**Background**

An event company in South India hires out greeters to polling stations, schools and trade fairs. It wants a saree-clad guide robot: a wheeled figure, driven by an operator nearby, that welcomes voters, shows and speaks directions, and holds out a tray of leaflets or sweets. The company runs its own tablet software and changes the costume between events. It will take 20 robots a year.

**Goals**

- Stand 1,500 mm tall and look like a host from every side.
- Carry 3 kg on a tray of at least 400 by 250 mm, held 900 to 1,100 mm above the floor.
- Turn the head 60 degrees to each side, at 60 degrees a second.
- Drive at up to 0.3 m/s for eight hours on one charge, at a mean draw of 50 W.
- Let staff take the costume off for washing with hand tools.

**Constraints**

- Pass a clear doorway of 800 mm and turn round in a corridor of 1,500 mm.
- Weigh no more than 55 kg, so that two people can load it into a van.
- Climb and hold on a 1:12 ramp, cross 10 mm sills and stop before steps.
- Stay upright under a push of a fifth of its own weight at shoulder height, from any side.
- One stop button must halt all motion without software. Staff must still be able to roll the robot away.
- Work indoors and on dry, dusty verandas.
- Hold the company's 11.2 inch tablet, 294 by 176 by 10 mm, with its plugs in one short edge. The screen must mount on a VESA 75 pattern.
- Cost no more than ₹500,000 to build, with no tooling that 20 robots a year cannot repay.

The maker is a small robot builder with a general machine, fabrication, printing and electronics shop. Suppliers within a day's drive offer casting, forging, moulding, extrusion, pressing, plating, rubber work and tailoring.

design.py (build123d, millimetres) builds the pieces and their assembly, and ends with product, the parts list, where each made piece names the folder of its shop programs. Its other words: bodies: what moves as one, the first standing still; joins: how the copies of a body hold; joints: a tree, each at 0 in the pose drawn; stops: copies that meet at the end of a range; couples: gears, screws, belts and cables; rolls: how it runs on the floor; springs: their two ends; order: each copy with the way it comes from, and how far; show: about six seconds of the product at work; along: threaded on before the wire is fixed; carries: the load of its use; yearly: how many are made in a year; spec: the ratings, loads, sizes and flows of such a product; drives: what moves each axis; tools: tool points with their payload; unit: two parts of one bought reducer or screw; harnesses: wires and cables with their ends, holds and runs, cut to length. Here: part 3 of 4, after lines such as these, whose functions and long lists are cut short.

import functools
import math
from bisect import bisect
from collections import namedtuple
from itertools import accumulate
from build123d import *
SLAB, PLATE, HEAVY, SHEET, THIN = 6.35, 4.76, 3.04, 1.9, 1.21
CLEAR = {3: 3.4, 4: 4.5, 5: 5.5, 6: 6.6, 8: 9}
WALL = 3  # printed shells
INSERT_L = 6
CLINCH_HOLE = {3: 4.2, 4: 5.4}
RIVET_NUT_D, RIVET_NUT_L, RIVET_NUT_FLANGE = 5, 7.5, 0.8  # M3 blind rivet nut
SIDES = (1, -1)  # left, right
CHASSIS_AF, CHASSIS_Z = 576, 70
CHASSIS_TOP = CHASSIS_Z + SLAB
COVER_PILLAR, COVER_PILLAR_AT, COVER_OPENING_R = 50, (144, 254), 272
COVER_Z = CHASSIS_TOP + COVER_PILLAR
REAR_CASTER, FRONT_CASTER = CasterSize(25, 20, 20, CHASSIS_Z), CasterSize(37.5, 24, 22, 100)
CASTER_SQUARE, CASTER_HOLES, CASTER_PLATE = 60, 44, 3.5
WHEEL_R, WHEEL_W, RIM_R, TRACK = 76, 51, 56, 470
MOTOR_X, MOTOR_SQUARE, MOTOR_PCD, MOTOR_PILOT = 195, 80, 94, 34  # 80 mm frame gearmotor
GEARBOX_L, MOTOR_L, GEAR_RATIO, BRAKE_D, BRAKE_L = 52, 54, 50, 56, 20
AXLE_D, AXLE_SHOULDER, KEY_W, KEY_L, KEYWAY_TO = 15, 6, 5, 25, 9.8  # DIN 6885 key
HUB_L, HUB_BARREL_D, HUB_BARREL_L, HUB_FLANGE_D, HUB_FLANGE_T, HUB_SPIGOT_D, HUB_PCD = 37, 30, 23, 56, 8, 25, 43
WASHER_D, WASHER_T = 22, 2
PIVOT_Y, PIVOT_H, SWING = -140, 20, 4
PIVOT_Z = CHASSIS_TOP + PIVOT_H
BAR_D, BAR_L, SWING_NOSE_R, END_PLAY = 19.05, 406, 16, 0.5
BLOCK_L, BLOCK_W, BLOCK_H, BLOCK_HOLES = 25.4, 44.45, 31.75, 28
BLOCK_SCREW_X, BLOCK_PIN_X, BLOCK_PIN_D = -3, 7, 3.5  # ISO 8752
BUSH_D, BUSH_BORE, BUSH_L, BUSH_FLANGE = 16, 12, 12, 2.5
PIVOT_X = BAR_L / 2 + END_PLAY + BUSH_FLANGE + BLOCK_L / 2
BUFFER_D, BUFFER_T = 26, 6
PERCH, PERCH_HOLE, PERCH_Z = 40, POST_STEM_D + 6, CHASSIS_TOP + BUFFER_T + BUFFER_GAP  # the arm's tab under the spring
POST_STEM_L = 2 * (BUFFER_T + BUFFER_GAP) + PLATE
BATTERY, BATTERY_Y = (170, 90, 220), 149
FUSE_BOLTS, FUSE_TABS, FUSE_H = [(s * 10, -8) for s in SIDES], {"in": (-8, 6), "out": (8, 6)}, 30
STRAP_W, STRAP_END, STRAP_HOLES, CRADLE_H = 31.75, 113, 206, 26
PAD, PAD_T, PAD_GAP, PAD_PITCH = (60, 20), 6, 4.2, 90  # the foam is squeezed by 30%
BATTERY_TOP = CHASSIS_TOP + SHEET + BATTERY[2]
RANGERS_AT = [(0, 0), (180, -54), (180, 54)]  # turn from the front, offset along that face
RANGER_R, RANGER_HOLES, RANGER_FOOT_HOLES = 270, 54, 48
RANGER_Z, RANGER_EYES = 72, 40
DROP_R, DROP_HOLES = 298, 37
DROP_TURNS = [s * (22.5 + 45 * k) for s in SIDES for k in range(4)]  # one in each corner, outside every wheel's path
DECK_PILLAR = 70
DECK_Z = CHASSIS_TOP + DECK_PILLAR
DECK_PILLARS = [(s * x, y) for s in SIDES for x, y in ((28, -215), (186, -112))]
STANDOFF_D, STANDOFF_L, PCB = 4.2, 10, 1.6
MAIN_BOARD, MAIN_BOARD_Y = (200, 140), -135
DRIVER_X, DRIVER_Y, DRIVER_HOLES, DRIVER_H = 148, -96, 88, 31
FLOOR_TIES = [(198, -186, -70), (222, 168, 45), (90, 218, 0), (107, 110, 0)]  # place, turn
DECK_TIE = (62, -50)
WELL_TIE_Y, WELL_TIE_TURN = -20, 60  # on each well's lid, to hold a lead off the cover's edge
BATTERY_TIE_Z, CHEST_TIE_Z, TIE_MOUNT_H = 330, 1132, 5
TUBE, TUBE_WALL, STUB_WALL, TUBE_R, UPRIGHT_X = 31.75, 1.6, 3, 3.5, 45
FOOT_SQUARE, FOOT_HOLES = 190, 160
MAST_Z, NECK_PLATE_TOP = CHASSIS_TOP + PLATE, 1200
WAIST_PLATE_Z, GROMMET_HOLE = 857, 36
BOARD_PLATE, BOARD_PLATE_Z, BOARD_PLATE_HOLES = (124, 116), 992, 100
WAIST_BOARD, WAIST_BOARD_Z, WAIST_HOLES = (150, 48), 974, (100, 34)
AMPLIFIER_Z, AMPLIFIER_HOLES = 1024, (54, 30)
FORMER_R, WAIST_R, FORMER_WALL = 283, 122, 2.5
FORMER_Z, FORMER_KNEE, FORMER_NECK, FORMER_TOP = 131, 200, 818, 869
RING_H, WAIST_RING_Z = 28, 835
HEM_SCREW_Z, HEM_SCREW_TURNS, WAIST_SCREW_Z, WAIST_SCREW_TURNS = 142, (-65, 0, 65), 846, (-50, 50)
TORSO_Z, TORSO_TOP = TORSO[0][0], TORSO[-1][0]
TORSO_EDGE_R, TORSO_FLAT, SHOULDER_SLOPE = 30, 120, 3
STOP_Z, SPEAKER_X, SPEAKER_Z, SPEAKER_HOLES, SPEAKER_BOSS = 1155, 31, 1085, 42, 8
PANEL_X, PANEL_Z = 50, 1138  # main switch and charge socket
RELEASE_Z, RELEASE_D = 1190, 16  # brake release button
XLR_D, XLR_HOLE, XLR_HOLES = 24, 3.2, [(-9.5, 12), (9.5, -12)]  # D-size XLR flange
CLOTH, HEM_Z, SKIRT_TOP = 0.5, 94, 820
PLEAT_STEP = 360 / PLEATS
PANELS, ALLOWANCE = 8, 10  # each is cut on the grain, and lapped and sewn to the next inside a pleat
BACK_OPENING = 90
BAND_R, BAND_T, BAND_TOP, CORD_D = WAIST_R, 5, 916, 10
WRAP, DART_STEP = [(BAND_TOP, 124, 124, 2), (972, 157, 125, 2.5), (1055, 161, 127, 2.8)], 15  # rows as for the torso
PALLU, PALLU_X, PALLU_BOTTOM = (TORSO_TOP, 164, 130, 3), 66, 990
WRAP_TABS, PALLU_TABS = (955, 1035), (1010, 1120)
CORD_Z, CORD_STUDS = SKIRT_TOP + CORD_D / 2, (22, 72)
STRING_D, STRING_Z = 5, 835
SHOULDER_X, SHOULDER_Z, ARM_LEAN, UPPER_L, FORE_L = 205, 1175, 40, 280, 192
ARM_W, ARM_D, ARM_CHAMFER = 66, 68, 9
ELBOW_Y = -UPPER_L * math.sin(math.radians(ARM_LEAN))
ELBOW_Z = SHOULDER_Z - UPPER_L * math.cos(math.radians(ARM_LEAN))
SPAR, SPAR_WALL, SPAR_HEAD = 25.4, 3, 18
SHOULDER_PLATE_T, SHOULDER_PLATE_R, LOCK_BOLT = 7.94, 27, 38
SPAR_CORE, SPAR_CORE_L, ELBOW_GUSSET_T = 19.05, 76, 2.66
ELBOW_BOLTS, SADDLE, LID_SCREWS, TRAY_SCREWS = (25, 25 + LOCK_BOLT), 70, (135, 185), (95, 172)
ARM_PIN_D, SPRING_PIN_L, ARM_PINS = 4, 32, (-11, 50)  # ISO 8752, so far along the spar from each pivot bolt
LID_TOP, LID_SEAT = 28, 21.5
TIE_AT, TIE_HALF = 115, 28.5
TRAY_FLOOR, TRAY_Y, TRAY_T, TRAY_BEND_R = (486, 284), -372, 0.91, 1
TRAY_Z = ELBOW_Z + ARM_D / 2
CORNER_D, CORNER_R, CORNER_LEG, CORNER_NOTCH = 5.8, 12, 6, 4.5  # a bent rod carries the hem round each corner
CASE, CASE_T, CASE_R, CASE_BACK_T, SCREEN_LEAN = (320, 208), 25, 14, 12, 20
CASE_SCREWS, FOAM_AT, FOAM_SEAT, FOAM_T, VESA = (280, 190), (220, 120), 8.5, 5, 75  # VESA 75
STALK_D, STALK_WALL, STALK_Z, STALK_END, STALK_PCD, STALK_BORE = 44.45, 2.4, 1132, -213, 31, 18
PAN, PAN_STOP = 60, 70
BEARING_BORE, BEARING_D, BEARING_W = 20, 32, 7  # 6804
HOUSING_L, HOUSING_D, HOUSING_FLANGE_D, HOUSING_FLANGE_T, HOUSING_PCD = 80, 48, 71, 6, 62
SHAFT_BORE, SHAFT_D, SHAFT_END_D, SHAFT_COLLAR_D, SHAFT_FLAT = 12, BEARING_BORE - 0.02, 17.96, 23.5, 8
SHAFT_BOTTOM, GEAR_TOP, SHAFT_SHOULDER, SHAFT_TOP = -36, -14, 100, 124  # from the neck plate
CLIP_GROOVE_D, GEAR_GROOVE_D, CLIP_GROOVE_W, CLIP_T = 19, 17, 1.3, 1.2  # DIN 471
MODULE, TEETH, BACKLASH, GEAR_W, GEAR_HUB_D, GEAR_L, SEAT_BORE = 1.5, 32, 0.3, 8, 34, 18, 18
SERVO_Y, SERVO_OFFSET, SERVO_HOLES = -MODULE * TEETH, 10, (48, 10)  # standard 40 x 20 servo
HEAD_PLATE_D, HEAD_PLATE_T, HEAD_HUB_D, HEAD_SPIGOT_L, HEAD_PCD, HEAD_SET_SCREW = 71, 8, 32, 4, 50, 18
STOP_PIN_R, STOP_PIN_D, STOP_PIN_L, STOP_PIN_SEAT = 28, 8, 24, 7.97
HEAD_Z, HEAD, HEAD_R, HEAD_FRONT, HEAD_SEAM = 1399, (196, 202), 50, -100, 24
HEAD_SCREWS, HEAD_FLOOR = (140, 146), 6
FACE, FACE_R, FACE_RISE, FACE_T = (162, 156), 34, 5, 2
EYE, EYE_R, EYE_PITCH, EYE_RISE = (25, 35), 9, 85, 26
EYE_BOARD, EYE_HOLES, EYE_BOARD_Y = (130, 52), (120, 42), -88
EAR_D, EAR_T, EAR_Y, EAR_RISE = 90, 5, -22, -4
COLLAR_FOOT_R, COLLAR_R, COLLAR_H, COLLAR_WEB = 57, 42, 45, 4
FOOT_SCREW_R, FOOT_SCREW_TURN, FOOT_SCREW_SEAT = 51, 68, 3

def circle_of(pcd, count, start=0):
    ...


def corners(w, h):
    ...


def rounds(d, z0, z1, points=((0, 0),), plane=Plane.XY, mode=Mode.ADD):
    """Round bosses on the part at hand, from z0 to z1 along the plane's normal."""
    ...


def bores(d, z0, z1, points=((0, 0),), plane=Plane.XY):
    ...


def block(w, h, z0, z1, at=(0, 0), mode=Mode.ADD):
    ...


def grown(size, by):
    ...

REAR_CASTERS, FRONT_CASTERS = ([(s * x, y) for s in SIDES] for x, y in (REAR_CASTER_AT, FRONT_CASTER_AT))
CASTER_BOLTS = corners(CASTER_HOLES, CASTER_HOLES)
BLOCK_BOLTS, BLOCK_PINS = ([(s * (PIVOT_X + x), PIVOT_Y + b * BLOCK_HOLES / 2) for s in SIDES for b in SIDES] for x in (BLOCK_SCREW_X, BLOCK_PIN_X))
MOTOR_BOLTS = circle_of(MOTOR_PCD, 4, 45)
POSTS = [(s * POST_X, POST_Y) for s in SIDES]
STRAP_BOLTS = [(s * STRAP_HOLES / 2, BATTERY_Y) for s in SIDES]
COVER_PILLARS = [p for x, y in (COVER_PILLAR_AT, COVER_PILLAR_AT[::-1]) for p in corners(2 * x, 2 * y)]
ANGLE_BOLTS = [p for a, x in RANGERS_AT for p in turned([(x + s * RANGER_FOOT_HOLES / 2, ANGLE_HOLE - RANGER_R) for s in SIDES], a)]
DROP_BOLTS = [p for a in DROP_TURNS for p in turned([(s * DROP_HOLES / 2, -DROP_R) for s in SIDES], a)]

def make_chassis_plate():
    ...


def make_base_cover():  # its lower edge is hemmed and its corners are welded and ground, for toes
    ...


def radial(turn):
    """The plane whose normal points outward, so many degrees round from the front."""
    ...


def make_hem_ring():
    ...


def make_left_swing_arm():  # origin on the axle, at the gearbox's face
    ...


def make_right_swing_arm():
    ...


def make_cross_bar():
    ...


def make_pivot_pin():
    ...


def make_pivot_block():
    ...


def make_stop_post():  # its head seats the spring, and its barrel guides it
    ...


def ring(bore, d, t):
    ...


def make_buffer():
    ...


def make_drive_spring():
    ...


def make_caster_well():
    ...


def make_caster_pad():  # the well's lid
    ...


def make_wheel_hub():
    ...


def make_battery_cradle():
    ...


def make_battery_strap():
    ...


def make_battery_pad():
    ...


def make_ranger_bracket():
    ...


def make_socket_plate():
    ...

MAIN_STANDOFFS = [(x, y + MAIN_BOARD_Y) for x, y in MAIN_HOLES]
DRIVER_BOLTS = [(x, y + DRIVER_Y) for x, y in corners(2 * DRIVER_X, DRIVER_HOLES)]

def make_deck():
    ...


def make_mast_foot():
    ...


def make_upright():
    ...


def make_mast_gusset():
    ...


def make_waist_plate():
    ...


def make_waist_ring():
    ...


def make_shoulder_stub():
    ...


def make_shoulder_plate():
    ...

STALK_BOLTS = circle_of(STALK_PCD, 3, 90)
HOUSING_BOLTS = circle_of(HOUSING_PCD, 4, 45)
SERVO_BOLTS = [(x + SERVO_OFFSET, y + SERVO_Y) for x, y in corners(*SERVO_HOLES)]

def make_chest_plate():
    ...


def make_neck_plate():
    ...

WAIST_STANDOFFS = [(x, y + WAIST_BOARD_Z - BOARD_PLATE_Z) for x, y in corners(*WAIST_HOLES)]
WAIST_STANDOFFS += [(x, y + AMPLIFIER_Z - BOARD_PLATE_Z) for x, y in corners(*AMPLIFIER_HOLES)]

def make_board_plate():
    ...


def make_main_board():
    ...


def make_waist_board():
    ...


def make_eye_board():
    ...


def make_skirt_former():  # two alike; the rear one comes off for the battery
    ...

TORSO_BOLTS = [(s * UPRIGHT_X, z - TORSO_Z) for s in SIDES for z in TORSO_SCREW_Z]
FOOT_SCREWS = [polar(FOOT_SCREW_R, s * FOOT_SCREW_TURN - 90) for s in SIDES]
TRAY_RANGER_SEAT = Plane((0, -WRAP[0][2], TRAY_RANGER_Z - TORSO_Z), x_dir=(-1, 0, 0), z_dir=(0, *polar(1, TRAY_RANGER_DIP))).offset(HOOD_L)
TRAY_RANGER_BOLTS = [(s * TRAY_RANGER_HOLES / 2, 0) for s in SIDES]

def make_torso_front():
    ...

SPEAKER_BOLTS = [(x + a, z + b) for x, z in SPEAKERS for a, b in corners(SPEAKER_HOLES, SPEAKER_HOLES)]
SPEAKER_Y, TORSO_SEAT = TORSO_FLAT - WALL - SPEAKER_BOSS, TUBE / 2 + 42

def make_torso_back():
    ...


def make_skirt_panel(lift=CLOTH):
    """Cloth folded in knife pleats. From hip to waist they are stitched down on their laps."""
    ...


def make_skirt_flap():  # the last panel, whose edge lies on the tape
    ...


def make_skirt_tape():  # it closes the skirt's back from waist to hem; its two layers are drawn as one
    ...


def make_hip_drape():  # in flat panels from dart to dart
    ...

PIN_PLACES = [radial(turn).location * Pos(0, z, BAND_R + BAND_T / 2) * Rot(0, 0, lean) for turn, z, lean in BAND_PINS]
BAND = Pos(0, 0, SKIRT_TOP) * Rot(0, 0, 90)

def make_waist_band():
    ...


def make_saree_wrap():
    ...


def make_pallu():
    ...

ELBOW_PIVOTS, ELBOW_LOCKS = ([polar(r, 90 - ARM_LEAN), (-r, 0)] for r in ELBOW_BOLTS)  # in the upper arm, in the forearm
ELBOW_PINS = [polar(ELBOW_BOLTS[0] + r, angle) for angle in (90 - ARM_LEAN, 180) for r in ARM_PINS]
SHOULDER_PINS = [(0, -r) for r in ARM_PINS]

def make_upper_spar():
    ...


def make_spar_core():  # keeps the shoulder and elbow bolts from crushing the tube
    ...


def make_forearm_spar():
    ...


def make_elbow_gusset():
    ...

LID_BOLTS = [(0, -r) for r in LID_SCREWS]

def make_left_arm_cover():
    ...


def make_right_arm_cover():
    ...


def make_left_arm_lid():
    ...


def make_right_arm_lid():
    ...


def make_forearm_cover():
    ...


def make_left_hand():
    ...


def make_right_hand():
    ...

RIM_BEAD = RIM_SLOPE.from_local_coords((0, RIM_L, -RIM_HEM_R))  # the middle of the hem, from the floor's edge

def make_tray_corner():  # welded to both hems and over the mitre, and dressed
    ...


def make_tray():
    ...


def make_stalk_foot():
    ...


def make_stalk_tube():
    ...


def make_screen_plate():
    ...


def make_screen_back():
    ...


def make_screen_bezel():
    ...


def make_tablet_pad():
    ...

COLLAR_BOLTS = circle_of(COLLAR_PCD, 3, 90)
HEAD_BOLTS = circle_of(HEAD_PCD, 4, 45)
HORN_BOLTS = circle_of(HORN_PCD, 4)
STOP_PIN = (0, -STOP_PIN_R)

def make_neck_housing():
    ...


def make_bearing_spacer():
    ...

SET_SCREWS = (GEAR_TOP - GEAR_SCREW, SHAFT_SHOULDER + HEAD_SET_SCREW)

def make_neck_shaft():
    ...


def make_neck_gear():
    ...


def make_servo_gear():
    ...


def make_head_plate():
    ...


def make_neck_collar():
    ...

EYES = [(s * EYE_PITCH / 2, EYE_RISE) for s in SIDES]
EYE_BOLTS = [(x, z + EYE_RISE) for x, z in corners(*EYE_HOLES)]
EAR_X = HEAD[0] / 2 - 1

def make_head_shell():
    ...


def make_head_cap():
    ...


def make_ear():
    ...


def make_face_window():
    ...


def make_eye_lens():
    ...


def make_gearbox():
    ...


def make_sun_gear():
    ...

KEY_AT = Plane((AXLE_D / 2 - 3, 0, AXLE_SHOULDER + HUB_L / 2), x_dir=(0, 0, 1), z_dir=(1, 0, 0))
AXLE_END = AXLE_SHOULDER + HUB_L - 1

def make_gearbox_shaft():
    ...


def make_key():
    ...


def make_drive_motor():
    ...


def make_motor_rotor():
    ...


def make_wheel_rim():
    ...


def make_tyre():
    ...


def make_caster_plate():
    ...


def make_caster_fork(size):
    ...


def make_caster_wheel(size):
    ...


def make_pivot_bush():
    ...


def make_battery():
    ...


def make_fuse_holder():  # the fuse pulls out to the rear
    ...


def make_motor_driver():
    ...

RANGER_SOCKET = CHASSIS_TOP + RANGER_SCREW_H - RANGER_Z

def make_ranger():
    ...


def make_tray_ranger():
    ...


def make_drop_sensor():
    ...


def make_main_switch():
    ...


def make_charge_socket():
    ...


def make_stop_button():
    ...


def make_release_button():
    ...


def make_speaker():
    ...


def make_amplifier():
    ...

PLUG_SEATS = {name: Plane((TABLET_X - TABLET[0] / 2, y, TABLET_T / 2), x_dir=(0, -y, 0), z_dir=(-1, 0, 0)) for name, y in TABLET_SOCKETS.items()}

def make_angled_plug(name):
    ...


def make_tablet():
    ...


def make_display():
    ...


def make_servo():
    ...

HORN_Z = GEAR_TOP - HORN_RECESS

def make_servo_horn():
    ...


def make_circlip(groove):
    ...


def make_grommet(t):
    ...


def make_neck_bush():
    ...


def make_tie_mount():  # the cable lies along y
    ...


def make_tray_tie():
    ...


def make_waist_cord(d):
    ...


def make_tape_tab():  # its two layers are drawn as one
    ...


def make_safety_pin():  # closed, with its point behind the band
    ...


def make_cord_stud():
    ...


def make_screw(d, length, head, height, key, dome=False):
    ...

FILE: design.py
@functools.cache
def make_cap_screw(d, length):  # ISO 4762
    head, key = {3: (5.5, 2.5), 4: (7, 3), 5: (8.5, 4), 6: (10, 5), 8: (13, 6)}[d]
    return make_screw(d, length, head, d, key)


@functools.cache
def make_button_screw(d, length):  # ISO 7380
    head, key = {3: (5.7, 2), 4: (7.6, 2.5), 6: (10.5, 4), 8: (14, 5)}[d]
    return make_screw(d, length, head, 0.55 * d, key, dome=True)


@functools.cache
def make_nut(d, flats, height, collar=0):
    with BuildPart() as part:
        with BuildSketch():
            RegularPolygon(flats / 2, 6, major_radius=False)
        extrude(amount=height)
        if collar:
            rounds(flats - 1, height, height + collar)
        bores(d, 0, height + collar)
    return part.part


def make_locknut(d):  # ISO 7040
    return make_nut(d, *{6: (10, 5.2, 1.8), 8: (13, 6.8, 2.4)}[d])


@functools.cache
def make_pillar(length):
    with BuildPart() as part:
        with BuildSketch():
            RegularPolygon(4, 6, major_radius=False)
        extrude(amount=length)
        rounds(4, -6, 0)
        bores(4, length - 10, length)
    return part.part


@functools.cache
def make_insert(d):
    with BuildPart() as part:
        rounds(d + 1, -INSERT_L, 0)
        bores(d, -INSERT_L, 0)
    return part.part


@functools.cache
def make_clinch_nut(d):
    body_d, height = {3: (6.3, 1.5), 4: (7.9, 2)}[d]
    with BuildPart() as part:
        rounds(body_d, 0, height)
        rounds(CLINCH_HOLE[d], -0.9, 0)
        bores(d, -0.9, height)
    return part.part


def make_rivet_nut():  # without the bulge that setting raises behind the wall
    with BuildPart() as part:
        rounds(7.5, 0, RIVET_NUT_FLANGE)
        rounds(RIVET_NUT_D, -RIVET_NUT_L, 0)
        bores(3, -RIVET_NUT_L, RIVET_NUT_FLANGE)
    return part.part


def make_pin(d, z0, z1):
    with BuildPart() as part:
        rounds(d, z0, z1)
        chamfer(part.edges().filter_by(GeomType.CIRCLE), 0.4)
    return part.part


@functools.cache
def make_spring_pin(d):  # as it sits in its hole
    with BuildPart() as part:
        add(make_pin(d + 0.04, -SPRING_PIN_L / 2, SPRING_PIN_L / 2))
        bores(0.6 * d, -SPRING_PIN_L, SPRING_PIN_L)
        block(d, 0.2, -SPRING_PIN_L, SPRING_PIN_L, (d / 2, 0), Mode.SUBTRACT)
    return part.part


# ---------------------------------------------------------------- places

def facing(at, way, x=None):
    return Plane(at, x_dir=x, z_dir=way).location


def spots(frame, points, z=0, flip=False):
    return [frame * Pos(x, y, z) * Rot(180 * flip, 0, 0) for x, y in points]


FLOOR = Location()
FRONT, BACK = Plane.XZ.location, facing((0, 0, 0), (0, 1, 0), (-1, 0, 0))  # y is up in both
CHASSIS = Pos(0, 0, CHASSIS_TOP)
AXLES = [facing((s * MOTOR_X, 0, WHEEL_R), (s, 0, 0), (0, 0, 1)) for s in SIDES]
PIVOTS = [facing((s * BAR_L / 2, PIVOT_Y, PIVOT_Z), (s, 0, 0), (0, 1, 0)) for s in SIDES]
REAR_SWIVELS, FRONT_SWIVELS = spots(FLOOR, REAR_CASTERS, REAR_CASTER.height), spots(FLOOR, FRONT_CASTERS, FRONT_CASTER.height)
RANGER_FEET = [Rot(0, 0, a) * Pos(x, -RANGER_R, CHASSIS_TOP) for a, x in RANGERS_AT]
RANGERS = [foot * Pos(0, 0, RANGER_Z - CHASSIS_TOP) * FRONT for foot in RANGER_FEET]
DROPS = [Rot(0, 0, a) * Pos(0, -DROP_R, CHASSIS_TOP) for a in DROP_TURNS]
CHARGER, SWITCH = (Pos(s * PANEL_X, TORSO_FLAT, PANEL_Z) * BACK for s in SIDES)
DRIVERS = [Pos(s * DRIVER_X, DRIVER_Y, DECK_Z + SHEET) for s in SIDES]
BOARD_FRAME = Pos(0, TUBE / 2 + RIVET_NUT_FLANGE, BOARD_PLATE_Z) * BACK
AMPLIFIER = BOARD_FRAME * Pos(0, AMPLIFIER_Z - BOARD_PLATE_Z, STANDOFF_L)
TRUNK = Pos(0, 0, TORSO_Z)
STOP, RELEASE = (Pos(0, TORSO_FLAT, z) * BACK for z in (STOP_Z, RELEASE_Z))
TRAY_RANGER = TRUNK * TRAY_RANGER_SEAT.location
SHOULDERS = [Pos(s * SHOULDER_X, 0, SHOULDER_Z) * Rot(-ARM_LEAN, 0, 0) for s in SIDES]
ELBOWS = [Pos(s * SHOULDER_X, ELBOW_Y, ELBOW_Z) for s in SIDES]
CHEST = Pos(0, -TUBE / 2, STALK_Z) * FRONT
SCREEN = Pos(0, STALK_END, STALK_Z) * Rot(-SCREEN_LEAN, 0, 0) * FRONT * Pos(0, 0, PLATE)
NECK = Pos(0, 0, NECK_PLATE_TOP)
HORN = NECK * Pos(0, SERVO_Y) * Rot(0, 0, 180 / TEETH)
SKULL = Pos(0, 0, HEAD_Z)
PLUGS = {name: SCREEN * Pos(0, 0, CASE_BACK_T) * seat.location for name, seat in PLUG_SEATS.items()}
EARS = [facing((s * EAR_X, EAR_Y, HEAD_Z + EAR_RISE), (s, 0, 0)) for s in SIDES]
TIE_MOUNTS = [*[CHASSIS * Pos(s * x, y) * Rot(0, 0, s * turn) for s in SIDES for x, y, turn in FLOOR_TIES],
              facing((TUBE / 2 - UPRIGHT_X, 0, BATTERY_TIE_Z), (1, 0, 0), (0, 0, 1)), SKULL * Pos(0, -20, HEAD[1] / 2 - WALL) * Rot(180, 0, 0),
              *[facing((s * (UPRIGHT_X + TUBE / 2), 0, CHEST_TIE_Z), (s, 0, 0), (0, s, 0)) for s in SIDES],
              *[Pos(s * DECK_TIE[0], DECK_TIE[1], DECK_Z + SHEET) for s in SIDES], facing((UPRIGHT_X + TUBE / 2, 0, WAIST_BOARD_Z), (1, 0, 0), (0, 0, 1)),
              *[p * Pos(0, WELL_TIE_Y, SLAB) * Rot(0, 0, s * WELL_TIE_TURN) for s, p in zip(SIDES, FRONT_SWIVELS)]]
FORMER_BOLTS = [radial(half + turn).location * Pos(0, z, r) for half in (0, 180)
                for z, r, turns in ((HEM_SCREW_Z, FORMER_R, HEM_SCREW_TURNS), (WAIST_SCREW_Z, WAIST_R, WAIST_SCREW_TURNS)) for turn in turns]
RANGER_BOLTS = [(s * RANGER_HOLES / 2, RANGER_SOCKET) for s in SIDES]
CRADLE = CHASSIS * Pos(0, BATTERY_Y)
FUSE = Pos(0, BATTERY_Y, BATTERY_TOP + PAD_GAP + SHEET)
BATTERY_PADS = [*[facing((s * PAD_PITCH / 2, 0, SHEET + BATTERY[2] + PAD_GAP), (0, 0, -1), (1, 0, 0)) for s in SIDES],
                *[facing((s * (BATTERY[0] / 2 + PAD_GAP), 0, BATTERY[2] / 2), (-s, 0, 0), (0, 0, 1)) for s in SIDES],
                *[facing((x, y, CRADLE_H - PAD[1] / 2 - 1), (0, -y, 0), (1, 0, 0)) for x, y in corners(PAD_PITCH, BATTERY[1] + 2 * PAD_GAP)]]
SPAR_CORES = [p for shoulder, elbow in zip(SHOULDERS, ELBOWS) for p in
              (shoulder, shoulder * Pos(0, 0, ELBOW_BOLTS[0] - UPPER_L) * Rot(180, 0, 0), elbow * Pos(0, -ELBOW_BOLTS[0]) * Rot(-90, 0, 0))]
GUSSET_FACE = SPAR / 2 + ELBOW_GUSSET_T
FIRST_PLEAT = Pos(0, 0, HEM_Z) * Rot(0, 0, BACK_OPENING + PLEAT_STEP / 2)
TRAY = Pos(0, TRAY_Y, TRAY_Z)
TRAY_CORNERS = [TRAY * Pos(x, y, RIM_BEAD.Z) * Rot(0, 0, turn) for (x, y), turn in zip(corners(*grown(TRAY_FLOOR, RIM_BEAD.Y - CORNER_R)), (0, 270, 90, 180))]
TAPE_TABS = [*[BACK * Pos(0, z, WRAP[0][2] + CLOTH) for z in WRAP_TABS], *[radial(90).location * Pos(0, z, PALLU[1] + CLOTH) for z in PALLU_TABS]]


def across(frames, points, x, way=1):
    """Places on both arms at (y, z) points, x outboard of the spar's middle, that face outward (1) or inward (-1)."""
    return [frame * facing((s * x, y, z), (s * way, 0, 0), (0, s * way, 0)) for s, frame in zip(SIDES, frames) for y, z in points]


if __name__ == "__main__":
    cap, button, tapping = make_cap_screw, make_button_screw, make_screw(2.9, 9.5, 5.6, 2.2, 2, dome=True)
    hub, gearbox, gearbox_shaft, motor, rotor = make_wheel_hub(), make_gearbox(), make_gearbox_shaft(), make_drive_motor(), make_motor_rotor()
    former, forearm_cover, tie_mount, standoff = make_skirt_former(), make_forearm_cover(), make_tie_mount(), ring(3, STANDOFF_D, STANDOFF_L)
    caster_plate, drop_sensor, washer, skirt_panel = make_caster_plate(), make_drop_sensor(), ring(CLEAR[6], WASHER_D, WASHER_T), make_skirt_panel()
    assembly = Compound(children=[
        Pos(0, 0, CHASSIS_Z) * make_chassis_plate(),  # Chassis plate-1
        *[p * make_caster_well() for p in spots(CHASSIS, FRONT_CASTERS)],  # Caster well
        *[p * make_caster_pad() for p in FRONT_SWIVELS],  # Caster pad
        *[p * caster_plate for p in REAR_SWIVELS],  # Caster plate
        *[p * make_caster_fork(REAR_CASTER) for p in REAR_SWIVELS],  # Caster fork
        *[facing((x, y + REAR_CASTER.trail, REAR_CASTER.r), (1, 0, 0)) * make_caster_wheel(REAR_CASTER) for x, y in REAR_CASTERS],  # Caster wheel
        *[p * caster_plate for p in FRONT_SWIVELS],  # Front caster plate
        *[p * make_caster_fork(FRONT_CASTER) for p in FRONT_SWIVELS],  # Front caster fork
        *[facing((x, y + FRONT_CASTER.trail, FRONT_CASTER.r), (1, 0, 0)) * make_caster_wheel(FRONT_CASTER) for x, y in FRONT_CASTERS],  # Front caster wheel
        *[p * button(6, 10) for swivel in REAR_SWIVELS + FRONT_SWIVELS for p in spots(swivel, CASTER_BOLTS, -CASTER_PLATE, True)],  # Caster screw
        *[CHASSIS * Pos(s * PIVOT_X, PIVOT_Y) * Rot(0, 0, 90 - 90 * s) * make_pivot_block() for s in SIDES],  # Pivot block
        *[p * Pos(0, 0, END_PLAY + BUSH_FLANGE) * Rot(180, 0, 0) * make_pivot_bush() for p in PIVOTS],  # Pivot bush
        *[p * cap(6, 40) for p in spots(CHASSIS, BLOCK_BOLTS, BLOCK_H)],  # Block screw
        *[p * make_spring_pin(BLOCK_PIN_D) for p in spots(FLOOR, BLOCK_PINS, CHASSIS_Z + SPRING_PIN_L / 2)],  # Block pin
        *[p * make_pivot_pin() for p in PIVOTS],  # Pivot pin
        facing((0, PIVOT_Y, PIVOT_Z), (1, 0, 0)) * make_cross_bar(),  # Cross bar-1
        Pos(MOTOR_X, 0, WHEEL_R) * make_left_swing_arm(),  # Left swing arm-1
        Pos(-MOTOR_X, 0, WHEEL_R) * make_right_swing_arm(),  # Right swing arm-1
        *[a * gearbox for a in AXLES],  # Gearbox
        *[a * gearbox_shaft for a in AXLES],  # Gearbox shaft
        *[a * motor for a in AXLES],  # Drive motor
        *[a * rotor for a in AXLES],  # Motor rotor
        *[a * make_sun_gear() for a in AXLES],  # Sun gear
        *[p * cap(5, 20) for a in AXLES for p in spots(a, MOTOR_BOLTS, -GEARBOX_L - 10, True)],  # Flange screw
        *[p * cap(6, 16) for a in AXLES for p in spots(a, MOTOR_BOLTS, PLATE)],  # Motor screw
        *[a * KEY_AT.location * make_key() for a in AXLES],  # Key
        *[a * Pos(0, 0, AXLE_SHOULDER) * hub for a in AXLES],  # Wheel hub
        *[a * Pos(0, 0, AXLE_SHOULDER + HUB_L) * washer for a in AXLES],  # Hub washer
        *[a * Pos(0, 0, AXLE_SHOULDER + HUB_L + WASHER_T) * cap(6, 16) for a in AXLES],  # Hub screw
        *[a * Pos(0, 0, TRACK / 2 - MOTOR_X) * make_wheel_rim() for a in AXLES],  # Wheel rim
        *[a * Pos(0, 0, TRACK / 2 - MOTOR_X) * make_tyre() for a in AXLES],  # Tyre
        *[p * cap(5, 14) for a in AXLES for p in spots(a, circle_of(HUB_PCD, 4, 45), AXLE_SHOULDER + HUB_L)],  # Wheel screw
        *[p * make_stop_post() for p in spots(CHASSIS, POSTS)],  # Stop post
        *[p * cap(6, 16) for p in spots(FLOOR, POSTS, CHASSIS_Z, True)],  # Post screw
        *[p * make_buffer() for z in (0, POST_STEM_L - BUFFER_T) for p in spots(CHASSIS, POSTS, z)],  # Buffer
        *[p * make_drive_spring() for p in spots(FLOOR, POSTS, PERCH_Z + PLATE)],  # Drive spring

        CHASSIS * make_mast_foot(),  # Mast foot-1
        *[Pos(s * UPRIGHT_X, 0, MAST_Z) * make_upright() for s in SIDES],  # Upright
        *[facing((s * UPRIGHT_X - b * HEAVY / 2, b * TUBE / 2, MAST_Z), (b, 0, 0), (0, b, 0)) * make_mast_gusset() for s in SIDES for b in SIDES],  # Mast gusset
        Pos(0, 0, WAIST_PLATE_Z) * make_waist_plate(),  # Waist plate-1
        Pos(0, 0, WAIST_RING_Z) * make_waist_ring(),  # Waist ring-1

        *[p * Pos(0, 0, -FORMER_WALL - SHEET - 0.05) * Rot(180, 0, 0) * make_clinch_nut(4) for p in FORMER_BOLTS],  # Ring nut
        *[p * make_rivet_nut() for p in spots(BOARD_FRAME, corners(2 * UPRIGHT_X, BOARD_PLATE_HOLES), -RIVET_NUT_FLANGE)],  # Rivet nut
        *[facing((s * (UPRIGHT_X + TUBE / 2), 0, SHOULDER_Z), (s, 0, 0), (0, s, 0)) * make_shoulder_stub() for s in SIDES],  # Shoulder stub
        *[p * make_shoulder_plate() for p in across(SHOULDERS, [(0, 0)], -SPAR / 2, -1)],  # Shoulder plate
        CHEST * make_chest_plate(),  # Chest plate-1
        NECK * Pos(0, 0, -HEAVY) * make_neck_plate(),  # Neck plate-1
        *[p * cap(8, 25) for p in spots(FLOOR, corners(FOOT_HOLES, FOOT_HOLES), MAST_Z)],  # Mast bolt
        *[p * make_locknut(8) for p in spots(FLOOR, corners(FOOT_HOLES, FOOT_HOLES), CHASSIS_Z, True)],  # Mast nut
        Pos(0, 0, WAIST_PLATE_Z) * make_grommet(SHEET),  # Waist grommet-1

        CRADLE * make_battery_cradle(),  # Battery cradle-1
        CRADLE * Pos(0, 0, SHEET) * make_battery(),  # Battery-1
        CRADLE * Pos(0, 0, SHEET) * make_battery_strap(),  # Battery strap-1
        *[CRADLE * p * make_battery_pad() for p in BATTERY_PADS],  # Battery pad
        *[p * cap(5, 10) for p in spots(CHASSIS, STRAP_BOLTS, 2 * SHEET)],  # Strap screw
        FUSE * make_fuse_holder(),  # Fuse holder-1
        *[p * make_clinch_nut(3) for p in spots(FUSE, FUSE_BOLTS, -SHEET, True)],  # Strap nut
        *[p * button(3, 6) for p in spots(FUSE, FUSE_BOLTS, 2)],  # Fuse screw
        *[p * make_ranger_bracket() for p in RANGER_FEET],  # Ranger bracket
        *[p * make_ranger() for p in RANGERS],  # Ranger
        *[p * make_clinch_nut(3) for r in RANGERS for p in spots(r, RANGER_BOLTS, -SHEET, True)],  # Bracket nut
        *[p * cap(3, 12) for r in RANGERS for p in spots(r, RANGER_BOLTS, 8)],  # Ranger screw
        *[p * button(4, 8) for p in spots(CHASSIS, ANGLE_BOLTS, SHEET)],  # Angle screw
        *[p * drop_sensor for p in DROPS],  # Drop sensor
        *[p * button(3, 6) for p in spots(CHASSIS, DROP_BOLTS, 1.5)],  # Drop sensor screw
        *[p * tie_mount for p in TIE_MOUNTS],  # Tie mount
        *[p * make_pillar(DECK_PILLAR) for p in spots(CHASSIS, DECK_PILLARS)],  # Deck pillar
        Pos(0, 0, DECK_Z) * make_deck(),  # Deck-1
        *[p * button(4, 8) for p in spots(FLOOR, DECK_PILLARS, DECK_Z + SHEET)],  # Deck screw
        *[p * standoff for p in spots(FLOOR, MAIN_STANDOFFS, DECK_Z)],  # Deck standoff
        *[p * make_clinch_nut(3) for p in spots(FLOOR, DRIVER_BOLTS, DECK_Z, True)],  # Clinch nut
        Pos(0, MAIN_BOARD_Y, DECK_Z + STANDOFF_L) * make_main_board(),  # Main board-1
        *[p * button(3, 6) for p in spots(FLOOR, MAIN_STANDOFFS, DECK_Z + STANDOFF_L + PCB)],  # Main board screw
        *[p * make_motor_driver() for p in DRIVERS],  # Motor driver
        *[p * button(3, 8) for p in spots(FLOOR, DRIVER_BOLTS, DECK_Z + SHEET + 3)],  # Driver screw
        *[p * make_pillar(COVER_PILLAR) for p in spots(CHASSIS, COVER_PILLARS)],  # Cover pillar
        Pos(0, 0, COVER_Z) * make_base_cover(),  # Base cover-1
        Pos(0, 0, COVER_Z + THIN) * make_hem_ring(),  # Hem ring-1
        *[p * button(4, 8) for p in spots(FLOOR, COVER_PILLARS, COVER_Z + THIN)],  # Cover screw
        *[Pos(0, 0, FORMER_Z) * Rot(0, 0, a) * former for a in (0, 180)],  # Skirt former
        *[p * button(4, 8) for p in FORMER_BOLTS],  # Former screw

        BOARD_FRAME * make_board_plate(),  # Board plate-1
        *[p * button(3, 10) for p in spots(BOARD_FRAME, corners(2 * UPRIGHT_X, BOARD_PLATE_HOLES), SHEET)],  # Board plate screw
        *[p * standoff for p in spots(BOARD_FRAME, WAIST_STANDOFFS)],  # Waist standoff
        BOARD_FRAME * Pos(0, WAIST_BOARD_Z - BOARD_PLATE_Z, STANDOFF_L) * make_waist_board(),  # Waist board-1
        AMPLIFIER * make_amplifier(),  # Amplifier-1
        *[p * button(3, 6) for p in spots(BOARD_FRAME, WAIST_STANDOFFS, STANDOFF_L + PCB)],  # Waist board screw
        TRUNK * make_torso_front(),  # Torso front-1
        *[p * make_insert(4) for p in spots(TRUNK * BACK, TORSO_BOLTS, -TUBE / 2)],  # Torso insert
        TRAY_RANGER * make_tray_ranger(),  # Tray ranger-1
        *[p * make_insert(3) for p in spots(TRAY_RANGER, TRAY_RANGER_BOLTS)],  # Tray ranger insert
        *[p * button(3, 6) for p in spots(TRAY_RANGER, TRAY_RANGER_BOLTS, PCB)],  # Tray ranger screw
        TRUNK * make_torso_back(),  # Torso back-1
        *[p * cap(4, 80) for p in spots(TRUNK * BACK, TORSO_BOLTS, TORSO_SEAT)],  # Torso screw
        *[Pos(s * SPEAKER_X, SPEAKER_Y, SPEAKER_Z) * BACK * make_speaker() for s in SIDES],  # Speaker
        *[p * tapping for p in spots(TRUNK * FRONT, SPEAKER_BOLTS, 2 - SPEAKER_Y)],  # Speaker screw
        STOP * make_stop_button(),  # Stop button-1
        STOP * Pos(0, 0, -WALL - 5) * make_nut(22, 27, 5),  # Stop button nut-1
        RELEASE * make_release_button(),  # Release button-1
        RELEASE * Pos(0, 0, -WALL - 3) * make_nut(RELEASE_D, 19, 3),  # Release nut-1
        SWITCH * make_main_switch(),  # Main switch-1
        SWITCH * Pos(0, 0, -WALL - 3) * make_nut(20, 24, 3),  # Switch nut-1
        CHARGER * make_charge_socket(),  # Charge socket-1
        *[p * button(3, 10) for p in spots(CHARGER, XLR_HOLES, 2)],  # Socket screw
        CHARGER * Pos(0, 0, -WALL - HEAVY) * make_socket_plate(),  # Socket plate-1

        *[p * make_upper_spar() for p in SHOULDERS],  # Upper spar
        *[p * make_spar_core() for p in SPAR_CORES],  # Spar core
        *[p * make_forearm_spar() for p in ELBOWS],  # Forearm spar
        *[p * Plane.YZ.offset(x).location * make_elbow_gusset() for p in ELBOWS for x in (SPAR / 2, -GUSSET_FACE)],  # Elbow gusset
        *[p * button(8, 40) for p in across(ELBOWS, ELBOW_PIVOTS, GUSSET_FACE)],  # Elbow pivot bolt
        *[p * make_locknut(8) for p in across(ELBOWS, ELBOW_PIVOTS, -GUSSET_FACE, -1)],  # Elbow pivot nut
        *[p * button(6, 40) for p in across(ELBOWS, ELBOW_LOCKS, GUSSET_FACE)],  # Elbow bolt
        *[p * make_locknut(6) for p in across(ELBOWS, ELBOW_LOCKS, -GUSSET_FACE, -1)],  # Elbow nut
        *[p * cap(8, 35) for p in across(SHOULDERS, [(0, 0)], SPAR / 2)],  # Shoulder pivot bolt
        *[p * cap(6, 35) for p in across(SHOULDERS, [(0, -LOCK_BOLT)], SPAR / 2)],  # Shoulder lock bolt
        *[p * make_spring_pin(ARM_PIN_D) for p in across(ELBOWS, ELBOW_PINS, 0)],  # Elbow pin
        *[p * make_spring_pin(ARM_PIN_D) for p in across(SHOULDERS, SHOULDER_PINS, (SPAR - SPRING_PIN_L) / 2)],  # Shoulder pin
        SHOULDERS[0] * make_left_arm_cover(),  # Left arm cover-1
        SHOULDERS[1] * make_right_arm_cover(),  # Right arm cover-1
        SHOULDERS[0] * make_left_arm_lid(),  # Left arm lid-1
        SHOULDERS[1] * make_right_arm_lid(),  # Right arm lid-1
        *[p * make_insert(4) for p in across(SHOULDERS, LID_BOLTS, SPAR / 2, -1)],  # Arm insert
        *[p * cap(4, 40) for p in across(SHOULDERS, LID_BOLTS, -LID_SEAT, -1)],  # Arm screw
        *[p * forearm_cover for p in ELBOWS],  # Forearm cover
        ELBOWS[0] * Pos(0, -FORE_L) * make_left_hand(),  # Left hand-1
        ELBOWS[1] * Pos(0, -FORE_L) * make_right_hand(),  # Right hand-1
        *[p * Pos(0, -r, SPAR / 2 - SPAR_WALL) * make_insert(4) for p in ELBOWS for r in TRAY_SCREWS],  # Hand insert
        TRAY * make_tray(),  # Tray-1
        *[p * make_tray_corner() for p in TRAY_CORNERS],  # Tray corner
        *[p * button(4, 30) for e in ELBOWS for p in spots(e, [(0, -r) for r in TRAY_SCREWS], ARM_D / 2 + TRAY_T)],  # Tray screw
        *[p * Pos(0, -TIE_AT) * make_tray_tie() for p in ELBOWS],  # Tray tie

        CHEST * Pos(0, 0, PLATE) * make_stalk_foot(),  # Stalk foot-1
        CHEST * Pos(0, 0, PLATE + SLAB) * make_stalk_tube(),  # Stalk tube-1
        SCREEN * Pos(0, 0, -PLATE) * make_screen_plate(),  # Screen plate-1
        *[p * cap(5, 12) for p in spots(CHEST, STALK_BOLTS, 0, True)],  # Stalk screw
        SCREEN * make_screen_back(),  # Screen back-1
        *[p * button(4, 8) for p in spots(SCREEN, corners(VESA, VESA), WALL)],  # Screen screw
        *[p * make_tablet_pad() for p in spots(SCREEN, corners(*FOAM_AT), FOAM_SEAT)],  # Tablet pad
        SCREEN * Pos(0, 0, CASE_BACK_T) * make_tablet(),  # Tablet-1
        SCREEN * Pos(0, 0, CASE_BACK_T) * make_display(),  # Display-1
        PLUGS["power"] * make_angled_plug("power"),  # Power plug-1
        PLUGS["sound"] * make_angled_plug("sound"),  # Sound plug-1
        SCREEN * make_screen_bezel(),  # Screen bezel-1
        *[p * make_insert(3) for p in spots(SCREEN, corners(*CASE_SCREWS), CASE_BACK_T, True)],  # Bezel insert
        *[p * cap(3, 12) for p in spots(SCREEN, corners(*CASE_SCREWS), CASE_BACK_T - 6, True)],  # Bezel screw

        NECK * make_neck_housing(),  # Neck housing-1
        *[p * cap(3, 10) for p in spots(NECK, HOUSING_BOLTS, HOUSING_FLANGE_T)],  # Housing screw
        *[NECK * Pos(0, 0, z) * ring(24, BEARING_D, BEARING_W) for z in (0, HOUSING_L - BEARING_W)],  # Bearing outer ring
        *[NECK * Pos(0, 0, z) * ring(BEARING_BORE, 23.8, BEARING_W) for z in (0, HOUSING_L - BEARING_W)],  # Bearing inner ring
        NECK * Pos(0, 0, BEARING_W) * make_bearing_spacer(),  # Bearing spacer-1
        NECK * make_neck_shaft(),  # Neck shaft-1
        NECK * Pos(0, 0, SHAFT_BOTTOM) * make_neck_bush(),  # Neck bush-1
        NECK * Pos(0, 0, -CLIP_GROOVE_W) * make_circlip(CLIP_GROOVE_D),  # Circlip-1
        NECK * Pos(0, 0, GEAR_TOP) * make_neck_gear(),  # Neck gear-1
        NECK * Pos(0, 0, GEAR_TOP - GEAR_L - CLIP_GROOVE_W) * make_circlip(GEAR_GROOVE_D),  # Gear circlip-1
        *[NECK * Pos(0, SHAFT_FLAT + 8, z) * BACK * make_pin(4, -8, 0) for z in SET_SCREWS],  # Set screw
        NECK * Pos(0, SERVO_Y) * make_servo(),  # Servo-1
        HORN * make_servo_horn(),  # Servo horn-1
        *[p * button(3, 6) for p in spots(NECK, SERVO_BOLTS, 2.5)],  # Servo screw
        HORN * Pos(0, 0, GEAR_TOP) * make_servo_gear(),  # Servo gear-1
        *[p * cap(3, 10) for p in spots(HORN, HORN_BOLTS, GEAR_TOP - GEAR_W, True)],  # Horn screw
        Pos(0, 0, TORSO_TOP) * make_neck_collar(),  # Neck collar-1
        *[p * cap(3, 10) for p in spots(NECK, COLLAR_BOLTS, HOUSING_L + COLLAR_WEB)],  # Collar screw
        *[p * tapping for p in spots(FLOOR, FOOT_SCREWS, TORSO_TOP + FOOT_SCREW_SEAT)],  # Collar foot screw
        NECK * Pos(0, 0, SHAFT_SHOULDER) * make_head_plate(),  # Head plate-1
        NECK * Pos(*STOP_PIN, SHAFT_SHOULDER + HEAD_SPIGOT_L + HEAD_PLATE_T - STOP_PIN_L) * make_pin(STOP_PIN_D, 0, STOP_PIN_L),  # Stop pin-1
        SKULL * make_head_shell(),  # Head shell-1
        *[p * button(4, 12) for p in spots(SKULL, HEAD_BOLTS, -HEAD[1] / 2, True)],  # Head plate screw
        SKULL * Pos(0, HEAD_FRONT + FACE_T, FACE_RISE) * FRONT * make_face_window(),  # Face window-1
        *[p * make_eye_lens() for p in spots(SKULL * FRONT, EYES, -HEAD_FRONT - FACE_T)],  # Eye lens
        SKULL * Pos(0, EYE_BOARD_Y + PCB, EYE_RISE) * FRONT * make_eye_board(),  # Eye board-1
        *[p * button(3, 6) for p in spots(SKULL * BACK, EYE_BOLTS, EYE_BOARD_Y + PCB)],  # Eye board screw
        *[p * make_insert(3) for p in spots(SKULL * BACK, EYE_BOLTS, EYE_BOARD_Y) + spots(SKULL * BACK, corners(*HEAD_SCREWS), HEAD_SEAM) + EARS],  # Head insert
        SKULL * Pos(0, HEAD_SEAM) * BACK * make_head_cap(),  # Head cap-1
        *[p * cap(3, 12) for p in spots(SKULL * BACK, corners(*HEAD_SCREWS), HEAD_SEAM + 6)],  # Head cap screw
        *[p * make_ear() for p in EARS],  # Ear
        *[p * Pos(0, 0, EAR_T - 2) * button(3, 8) for p in EARS],  # Ear screw

        *[FIRST_PLEAT * Rot(0, 0, 360 * k / PANELS) * skirt_panel for k in range(PANELS - 1)],  # Skirt panel
        FIRST_PLEAT * Rot(0, 0, -360 / PANELS) * make_skirt_flap(),  # Skirt flap-1
        FIRST_PLEAT * make_skirt_tape(),  # Skirt tape-1
        Pos(0, 0, HEM_Z) * make_hip_drape(),  # Hip drape-1
        TRUNK * make_saree_wrap(),  # Saree wrap-1
        TRUNK * make_pallu(),  # Pallu-1
        BAND * make_waist_band(),  # Waist band-1
        *[p * make_tape_tab() for p in TAPE_TABS],  # Tape tab
        *[p * make_safety_pin() for p in PIN_PLACES],  # Safety pin
        Pos(0, 0, CORD_Z) * make_waist_cord(CORD_D),  # Waist cord-1
        Pos(0, 0, STRING_Z) * make_waist_cord(STRING_D),  # Waist string-1
        *[radial(turn).location * Pos(0, CORD_Z, BAND_R + BAND_T + CORD_D) * make_cord_stud() for turn in CORD_STUDS],  # Cord stud
    ])


# ---------------------------------------------------------------- product

def many(name, count, first=1):
    return [f"{name}-{k}" for k in range(first, first + count)]


def made(material, finish, *names):
    return {name: {"folder": name.lower().replace(" ", "_"), "material": material, "finish": finish} for name in names}


def standard(size, *names):
    return {name: {"bought": size} for name in names}


def unit(what, material, finish, grams, *threads, **more):
    return {"bought": what, "material": material, "finish": finish, "grams": grams, **({"threads": list(threads)} if threads else {}), **more}


def thread(male, d, pitch, z0, z1, at=(0, 0)):
    return {"male": male, "d": d, "pitch": pitch, "from": [*at, z0], "to": [*at, z1]}


def put(copies, way=None, travel=30, **more):
    return {"put": [copies] if isinstance(copies, str) else copies, **({"from": list(way), "travel": travel} if way else {}), **more}


def group(name, *steps):
    return {"group": name, "steps": list(steps)}


def joined(kind, to, copies):
    return [[copy, to, kind] for copy in copies]


UP, DOWN, AHEAD, BEHIND, LEFT, RIGHT = (0, 0, 1), (0, 0, -1), (0, -1, 0), (0, 1, 0), (1, 0, 0), (-1, 0, 0)
SCREEN_OUT, SCREEN_IN = tuple(Plane(SCREEN).z_dir), tuple(-Plane(SCREEN).z_dir)
HANDS = [(1, "left", 1), (2, "right", -1)]  # copy number, name, side
WHITE, FRAME_GREY = "#f4f2f0 paint", "dark grey paint"
MOTOR = "brushless motor 24 V 60 W 3000 rpm with 3 Hall sensors and spring-applied brake 24 V 4 W 0.12 N m, 80 mm frame"
GEARBOX = "planetary gearbox 50:1 with sealed ball bearings and lip seal, 80 mm frame"
WHEEL = "solid rubber wheel 152 x 51"
SMALL_CASTER = "swivel castor, 50 mm polyurethane wheel, 70 high, 40 kg"
LARGE_CASTER = "swivel castor, 75 mm polyurethane wheel, 100 high, 60 kg"
SERVO = "metal-geared servo 6 V 1.8 N m 2 A with potentiometer and 25-tooth round horn"
PANEL_TABLET = "11.2 inch 3:2 tablet 5 V 10 W with camera, microphone and radio, USB-C socket and jack in its edge"

PIECES = {
    **made("mild steel S235", FRAME_GREY, "Chassis plate", "Mast foot", "Upright", "Mast gusset", "Waist plate", "Waist ring", "Shoulder stub",
           "Shoulder plate", "Chest plate", "Neck plate", "Caster well", "Caster pad"),
    **made("mild steel S235", WHITE, "Stalk foot", "Stalk tube", "Screen plate"),
    **made("mild steel S235", "zinc steel", "Left swing arm", "Right swing arm", "Cross bar", "Socket plate"),
    **made("spring steel", "blackened steel", "Drive spring"),
    **made("steel DC01", WHITE, "Base cover", "Hem ring"),
    **made("steel DC01", "zinc steel", "Battery cradle", "Battery strap", "Ranger bracket"),
    **made("free-cutting steel 11SMnPb30", "zinc steel", "Wheel hub", "Stop post"),
    **made("stainless steel 303", "stainless steel", "Pivot pin"),
    **made("stainless steel 304", "stainless steel", "Tray", "Tray corner"),
    **made("aluminium 6061-T6", "aluminium", "Pivot block", "Neck housing", "Bearing spacer", "Neck shaft", "Neck gear", "Head plate", "Elbow gusset", "Spar core"),
    **made("aluminium 6063-T6", "aluminium", "Upper spar", "Forearm spar"),
    **made("aluminium 5052-H32", "aluminium", "Deck", "Board plate"),
    **made("acetal (POM)", "white plastic", "Servo gear"),
    **made("PA12", WHITE, "Torso front", "Torso back", "Left arm cover", "Right arm cover", "Left arm lid", "Right arm lid", "Forearm cover",
           "Left hand", "Right hand", "Screen back", "Screen bezel", "Neck collar", "Head shell", "Head cap", "Ear"),
    **made("ABS", "white plastic", "Skirt former"),
    **made("acrylic", "#0b0909 plastic", "Face window"),
    **made("acrylic", "#e0281e plastic", "Eye lens"),
    **made("rubber", "black rubber", "Buffer"),
    **made("foam", "black foam", "Battery pad", "Tablet pad"),
    **made("FR4", "green plastic", "Main board", "Waist board", "Eye board"),
    **made("fabric", "#86691f fabric", "Skirt panel", "Skirt flap"),
    **made("fabric", "#12241a fabric", "Pallu", "Saree wrap", "Hip drape"),
    **made("fabric", "#33301a fabric", "Waist band"),

    "Gearbox": unit(GEARBOX, "aluminium", "aluminium", 650, *[thread(False, 6, 1, 0, -14, at) for at in MOTOR_BOLTS],
                    *[thread(False, 5, 0.8, -GEARBOX_L, 12 - GEARBOX_L, at) for at in MOTOR_BOLTS]),
    "Sun gear": unit(GEARBOX, "steel", "steel", 25),
    "Gearbox shaft": unit(GEARBOX, "steel", "steel", 300, thread(False, 6, 1, AXLE_END, AXLE_END - 16)),
    "Drive motor": unit(MOTOR, "aluminium", "black paint", 900),
    "Motor rotor": unit(MOTOR, "steel", "steel", 200),
    "Wheel rim": unit(WHEEL, "PA6-GF30", "grey plastic", 115),
    "Tyre": unit(WHEEL, "rubber", "black rubber", 260),
    "Caster plate": unit(SMALL_CASTER, "steel", "zinc steel", 100),
    "Caster fork": unit(SMALL_CASTER, "steel", "zinc steel", 80),
    "Caster wheel": unit(SMALL_CASTER, "polyurethane", "dark grey plastic", 40),
    "Front caster plate": unit(LARGE_CASTER, "steel", "zinc steel", 100),
    "Front caster fork": unit(LARGE_CASTER, "steel", "zinc steel", 110),
    "Front caster wheel": unit(LARGE_CASTER, "polyurethane", "dark grey plastic", 90),
    "Pivot bush": unit("flanged sintered bronze bush 12 x 16 x 12", "sintered bronze", "bronze", 12),
    "Key": unit("parallel key DIN 6885 A 5 x 5 x 25", "steel", "steel", 5),
    "Hub washer": unit("large washer DIN 440 M6", "steel", "zinc steel", 5),
    "Block pin": unit("slotted spring pin ISO 8752 3.5 x 32", "spring steel", "blackened steel", 2),
    **{name: unit("slotted spring pin ISO 8752 4 x 32", "spring steel", "blackened steel", 2) for name in ("Shoulder pin", "Elbow pin")},
    "Battery": unit("LiFePO4 battery pack 25.6 V 20 Ah with 30 A protection board and thermistor", "ABS", "#1f4f9c plastic", 4600),
    "Fuse holder": unit("blade fuse holder 32 V with 15 A fuse and 6.3 mm tabs", "PA6", "black plastic", 15),
    "Motor driver": unit("brushless motor driver 24 V 10 A with Hall inputs and brake", "aluminium", "black paint", 130),
    "Ranger": unit("ultrasonic range sensor 3.3 V 10 mA, 4 m", "ABS", "black plastic", 18),
    "Tray ranger": unit("infrared time-of-flight range sensor 5 V 80 mA, 8 x 8 zones over 60 degrees, 3 m, serial output", "FR4", "black plastic", 5),
    "Drop sensor": unit("infrared distance sensor 5 V 12 mA, 40 to 300 mm", "ABS", "black plastic", 4),
    "Main switch": unit("round rocker switch 32 V 20 A, M20", "PA6", "black plastic", 12, thread(True, 20, 1, 0, -12)),
    "Switch nut": unit("panel nut M20 x 1", "brass", "nickel", 4, thread(False, 20, 1, 0, 3)),
    "Charge socket": unit("XLR panel socket without latch, 3 poles, 50 V 10 A", "zinc", "black paint", 25),
    "Stop button": unit("latching emergency stop button 22 mm, normally closed, 30 V 3 A", "PA6", "red plastic", 40, thread(True, 22, 1, 0, -14)),
    "Stop button nut": unit("panel nut M22 x 1", "PA6", "black plastic", 3, thread(False, 22, 1, 0, 5)),
    "Release button": unit("momentary push button 16 mm, flush, normally open, 36 V 2 A", "brass", "nickel", 14, thread(True, RELEASE_D, 1, 0, -12)),
    "Release nut": unit("panel nut M16 x 1", "brass", "nickel", 3, thread(False, RELEASE_D, 1, 0, 3)),
    "Speaker": unit("loudspeaker 50 mm 8 ohm 10 W", "steel", "black paint", 85),
    "Amplifier": unit("class D amplifier module 12 V 2 x 10 W", "FR4", "blue plastic", 25),
    "Tablet": unit(PANEL_TABLET, "ABS", "black plastic", 560),
    "Display": unit(PANEL_TABLET, "glass", "#8e9298 plastic", 90),
    "Power plug": unit("angled USB-C plug 5 V 3 A", "PVC", "black plastic", 3),
    "Sound plug": unit("angled 3.5 mm stereo jack plug", "PVC", "black plastic", 3),
    "Servo": unit(SERVO, "PA6", "black plastic", 55),
    "Servo horn": unit(SERVO, "aluminium", "aluminium", 7, *[thread(False, 3, 0.5, HORN_Z, HORN_Z + 4, at) for at in HORN_BOLTS]),
    "Circlip": unit("circlip DIN 471 20 x 1.2", "spring steel", "blackened steel", 2, flexible=True),
    "Gear circlip": unit("circlip DIN 471 18 x 1.2", "spring steel", "blackened steel", 2, flexible=True),
    "Waist grommet": unit("rubber grommet for a 36 mm hole in 2 mm sheet", "rubber", "black rubber", 4),
    "Neck bush": unit("push-in nylon cable bush for a 12 mm bore", "PA6", "black plastic", 1),
    "Rivet nut": unit("blind rivet nut M3, flat head", "steel", "zinc steel", 1, thread(False, 3, 0.5, RIVET_NUT_FLANGE, -RIVET_NUT_L)),
    "Tie mount": unit("self-adhesive cable tie mount 19 x 19", "PA6", "white plastic", 1),
    "Tray tie": unit("cable tie 4.8 x 300", "PA6", "black plastic", 2, flexible=True),
    "Waist cord": unit("braided cord 10 mm", "fabric", "#2a2814 fabric", 25),
    "Waist string": unit("braided cord 5 mm", "fabric", "#55503a fabric", 7),
    "Cord stud": unit("sew-on stud 9 mm", "brass", "nickel", 1),
    "Safety pin": unit("safety pin 38 mm", "steel", "nickel", 1),
    "Skirt tape": unit("hook-and-loop tape 20 mm, trimmed to the pleat", "fabric", "#86691f fabric", 10),
    "Tape tab": unit("hook-and-loop tape 20 x 50", "fabric", "#12241a fabric", 1),
    **{name: unit(f"hexagon spacer M4 x {length}, male and female", "brass", "nickel", round(0.45 * length), thread(True, 4, 0.7, 0, -6),
                  thread(False, 4, 0.7, length, length - 10)) for name, length in (("Deck pillar", DECK_PILLAR), ("Cover pillar", COVER_PILLAR))},

    **standard("BEARING 6804", "Bearing outer ring", "Bearing inner ring"),
    **standard("ISO4762 M3x10", "Housing screw", "Horn screw", "Collar screw"),
    **standard("ISO4762 M3x12", "Ranger screw", "Bezel screw", "Head cap screw"),
    **standard("ISO4762 M4x40", "Arm screw"),
    **standard("ISO4762 M4x80", "Torso screw"),
    **standard("ISO4762 M5x10", "Strap screw"),
    **standard("ISO4762 M5x12", "Stalk screw"),
    **standard("ISO4762 M5x14", "Wheel screw"),
    **standard("ISO4762 M5x20", "Flange screw"),
    **standard("ISO4762 M6x16", "Motor screw", "Hub screw", "Post screw"),
    **standard("ISO4762 M6x35", "Shoulder lock bolt"),
    **standard("ISO4762 M6x40", "Block screw"),
    **standard("ISO4762 M8x25", "Mast bolt"),
    **standard("ISO4762 M8x35", "Shoulder pivot bolt"),
    **standard("ISO7380 M3x6", "Drop sensor screw", "Main board screw", "Waist board screw", "Servo screw", "Eye board screw", "Fuse screw",
               "Tray ranger screw"),
    **standard("ISO7380 M3x8", "Driver screw", "Ear screw"),
    **standard("ISO7380 M3x10", "Board plate screw", "Socket screw"),
    **standard("ISO7380 M4x8", "Angle screw", "Deck screw", "Cover screw", "Former screw", "Screen screw"),
    **standard("ISO7380 M4x12", "Head plate screw"),
    **standard("ISO7380 M4x30", "Tray screw"),
    **standard("ISO7380 M6x10", "Caster screw"),
    **standard("ISO7380 M6x40", "Elbow bolt"),
    **standard("ISO7380 M8x40", "Elbow pivot bolt"),
    **standard("ISO7040 M6", "Elbow nut"),
    **standard("ISO7040 M8", "Mast nut", "Elbow pivot nut"),
    **standard("ISO4026 M4x8", "Set screw"),
    **standard("ISO2338 8x24", "Stop pin"),
    **standard("TAPPING 2.9x9.5", "Speaker screw", "Collar foot screw"),
    **standard("INSERT M3x6", "Bezel insert", "Head insert", "Tray ranger insert"),
    **standard("INSERT M4x6", "Torso insert", "Arm insert", "Hand insert"),
    **standard("STANDOFF M3x10", "Deck standoff", "Waist standoff"),
    **standard("CLINCH M3", "Clinch nut", "Bracket nut", "Strap nut"),
    **standard("CLINCH M4", "Ring nut"),
}

BODIES = {
    "frame": ["Chassis plate-1"],
    "head": ["Neck shaft-1", "Circlip-1", "Neck gear-1", "Head plate-1", "Stop pin-1", "Head shell-1", "Face window-1", "Eye board-1", "Head cap-1",
             *many("Bearing inner ring", 2), *many("Set screw", 2), *many("Head plate screw", 4), *many("Eye lens", 2), *many("Eye board screw", 4),
             *many("Head insert", 10), *many("Head cap screw", 4), *many("Ear", 2), *many("Ear screw", 2), "Tie mount-10",
             "Gear circlip-1", "Neck bush-1"],
    "servo output": ["Servo horn-1", "Servo gear-1", *many("Horn screw", 4)],
    "swing frame": ["Cross bar-1", "Left swing arm-1", "Right swing arm-1", *many("Pivot pin", 2), *many("Gearbox", 2), *many("Drive motor", 2),
                    *many("Motor screw", 8), *many("Flange screw", 8)],
}
# Two spring pins in jig-drilled holes set each spar's angle at shoulder and elbow, and so the tray's level; the bolts only clamp.
JOINTS = [
    {"name": "head pan", "type": "hinge", "on": "frame", "moves": "head", "at": [0, 0, NECK_PLATE_TOP + HOUSING_L / 2], "axis": UP, "range": [-PAN, PAN]},
    {"name": "servo output", "type": "hinge", "on": "frame", "moves": "servo output", "at": [0, SERVO_Y, NECK_PLATE_TOP - 5], "axis": UP},
    {"name": "suspension", "type": "hinge", "on": "frame", "moves": "swing frame", "at": [0, PIVOT_Y, PIVOT_Z], "axis": LEFT, "range": [-SWING, SWING]},
]
for n, hand, s in HANDS:
    BODIES[f"{hand} wheel"] = [f"{name}-{n}" for name in ("Gearbox shaft", "Key", "Wheel hub", "Hub washer", "Hub screw", "Wheel rim", "Tyre")]
    BODIES[f"{hand} wheel"] += many("Wheel screw", 4, 4 * n - 3)
    BODIES[f"{hand} rotor"] = [f"Motor rotor-{n}", f"Sun gear-{n}"]
    JOINTS += [
        {"name": f"{hand} wheel", "type": "hinge", "on": "swing frame", "moves": f"{hand} wheel", "at": [s * MOTOR_X, 0, WHEEL_R], "axis": LEFT},
        {"name": f"{hand} rotor", "type": "hinge", "on": "swing frame", "moves": f"{hand} rotor", "at": [s * (MOTOR_X - GEARBOX_L), 0, WHEEL_R], "axis": LEFT},
    ]
CASTERS = [([f"{name} {member}-{n}" for member in ("plate", "fork", "wheel")], at, size)
           for name, places, size in (("Caster", REAR_CASTERS, REAR_CASTER), ("Front caster", FRONT_CASTERS, FRONT_CASTER)) for n, at in enumerate(places, 1)]
for n, ((_, fork, wheel), (x, y), size) in enumerate(CASTERS, 1):
    BODIES[f"caster fork {n}"], BODIES[f"caster wheel {n}"] = [fork], [wheel]
    JOINTS += [
        {"name": f"caster swivel {n}", "type": "hinge", "on": "frame", "moves": f"caster fork {n}", "at": [x, y, size.height - 10], "axis": UP},
        {"name": f"caster wheel {n}", "type": "hinge", "on": f"caster fork {n}", "moves": f"caster wheel {n}", "at": [x, y + size.trail, size.r], "axis": LEFT},
    ]

FLOOR_MOUNTS, DECK_MOUNTS, WELL_MOUNTS = many("Tie mount", 8), many("Tie mount", 2, 13), many("Tie mount", 2, 16)
HEM_NUTS, WAIST_NUTS = (1, 2, 3, 6, 7, 8), (4, 5, 9, 10)
SKIRT_PANELS = [*many("Skirt panel", PANELS - 1), "Skirt flap-1"]
JOINS = [
    # MIG fillets on the chassis, the swing frame, the mast and the stalk, TIG on the rings and the tray
    *[[f"Caster well-{n}", other, "weld"] for n in (1, 2) for other in ("Chassis plate-1", f"Caster pad-{n}")],
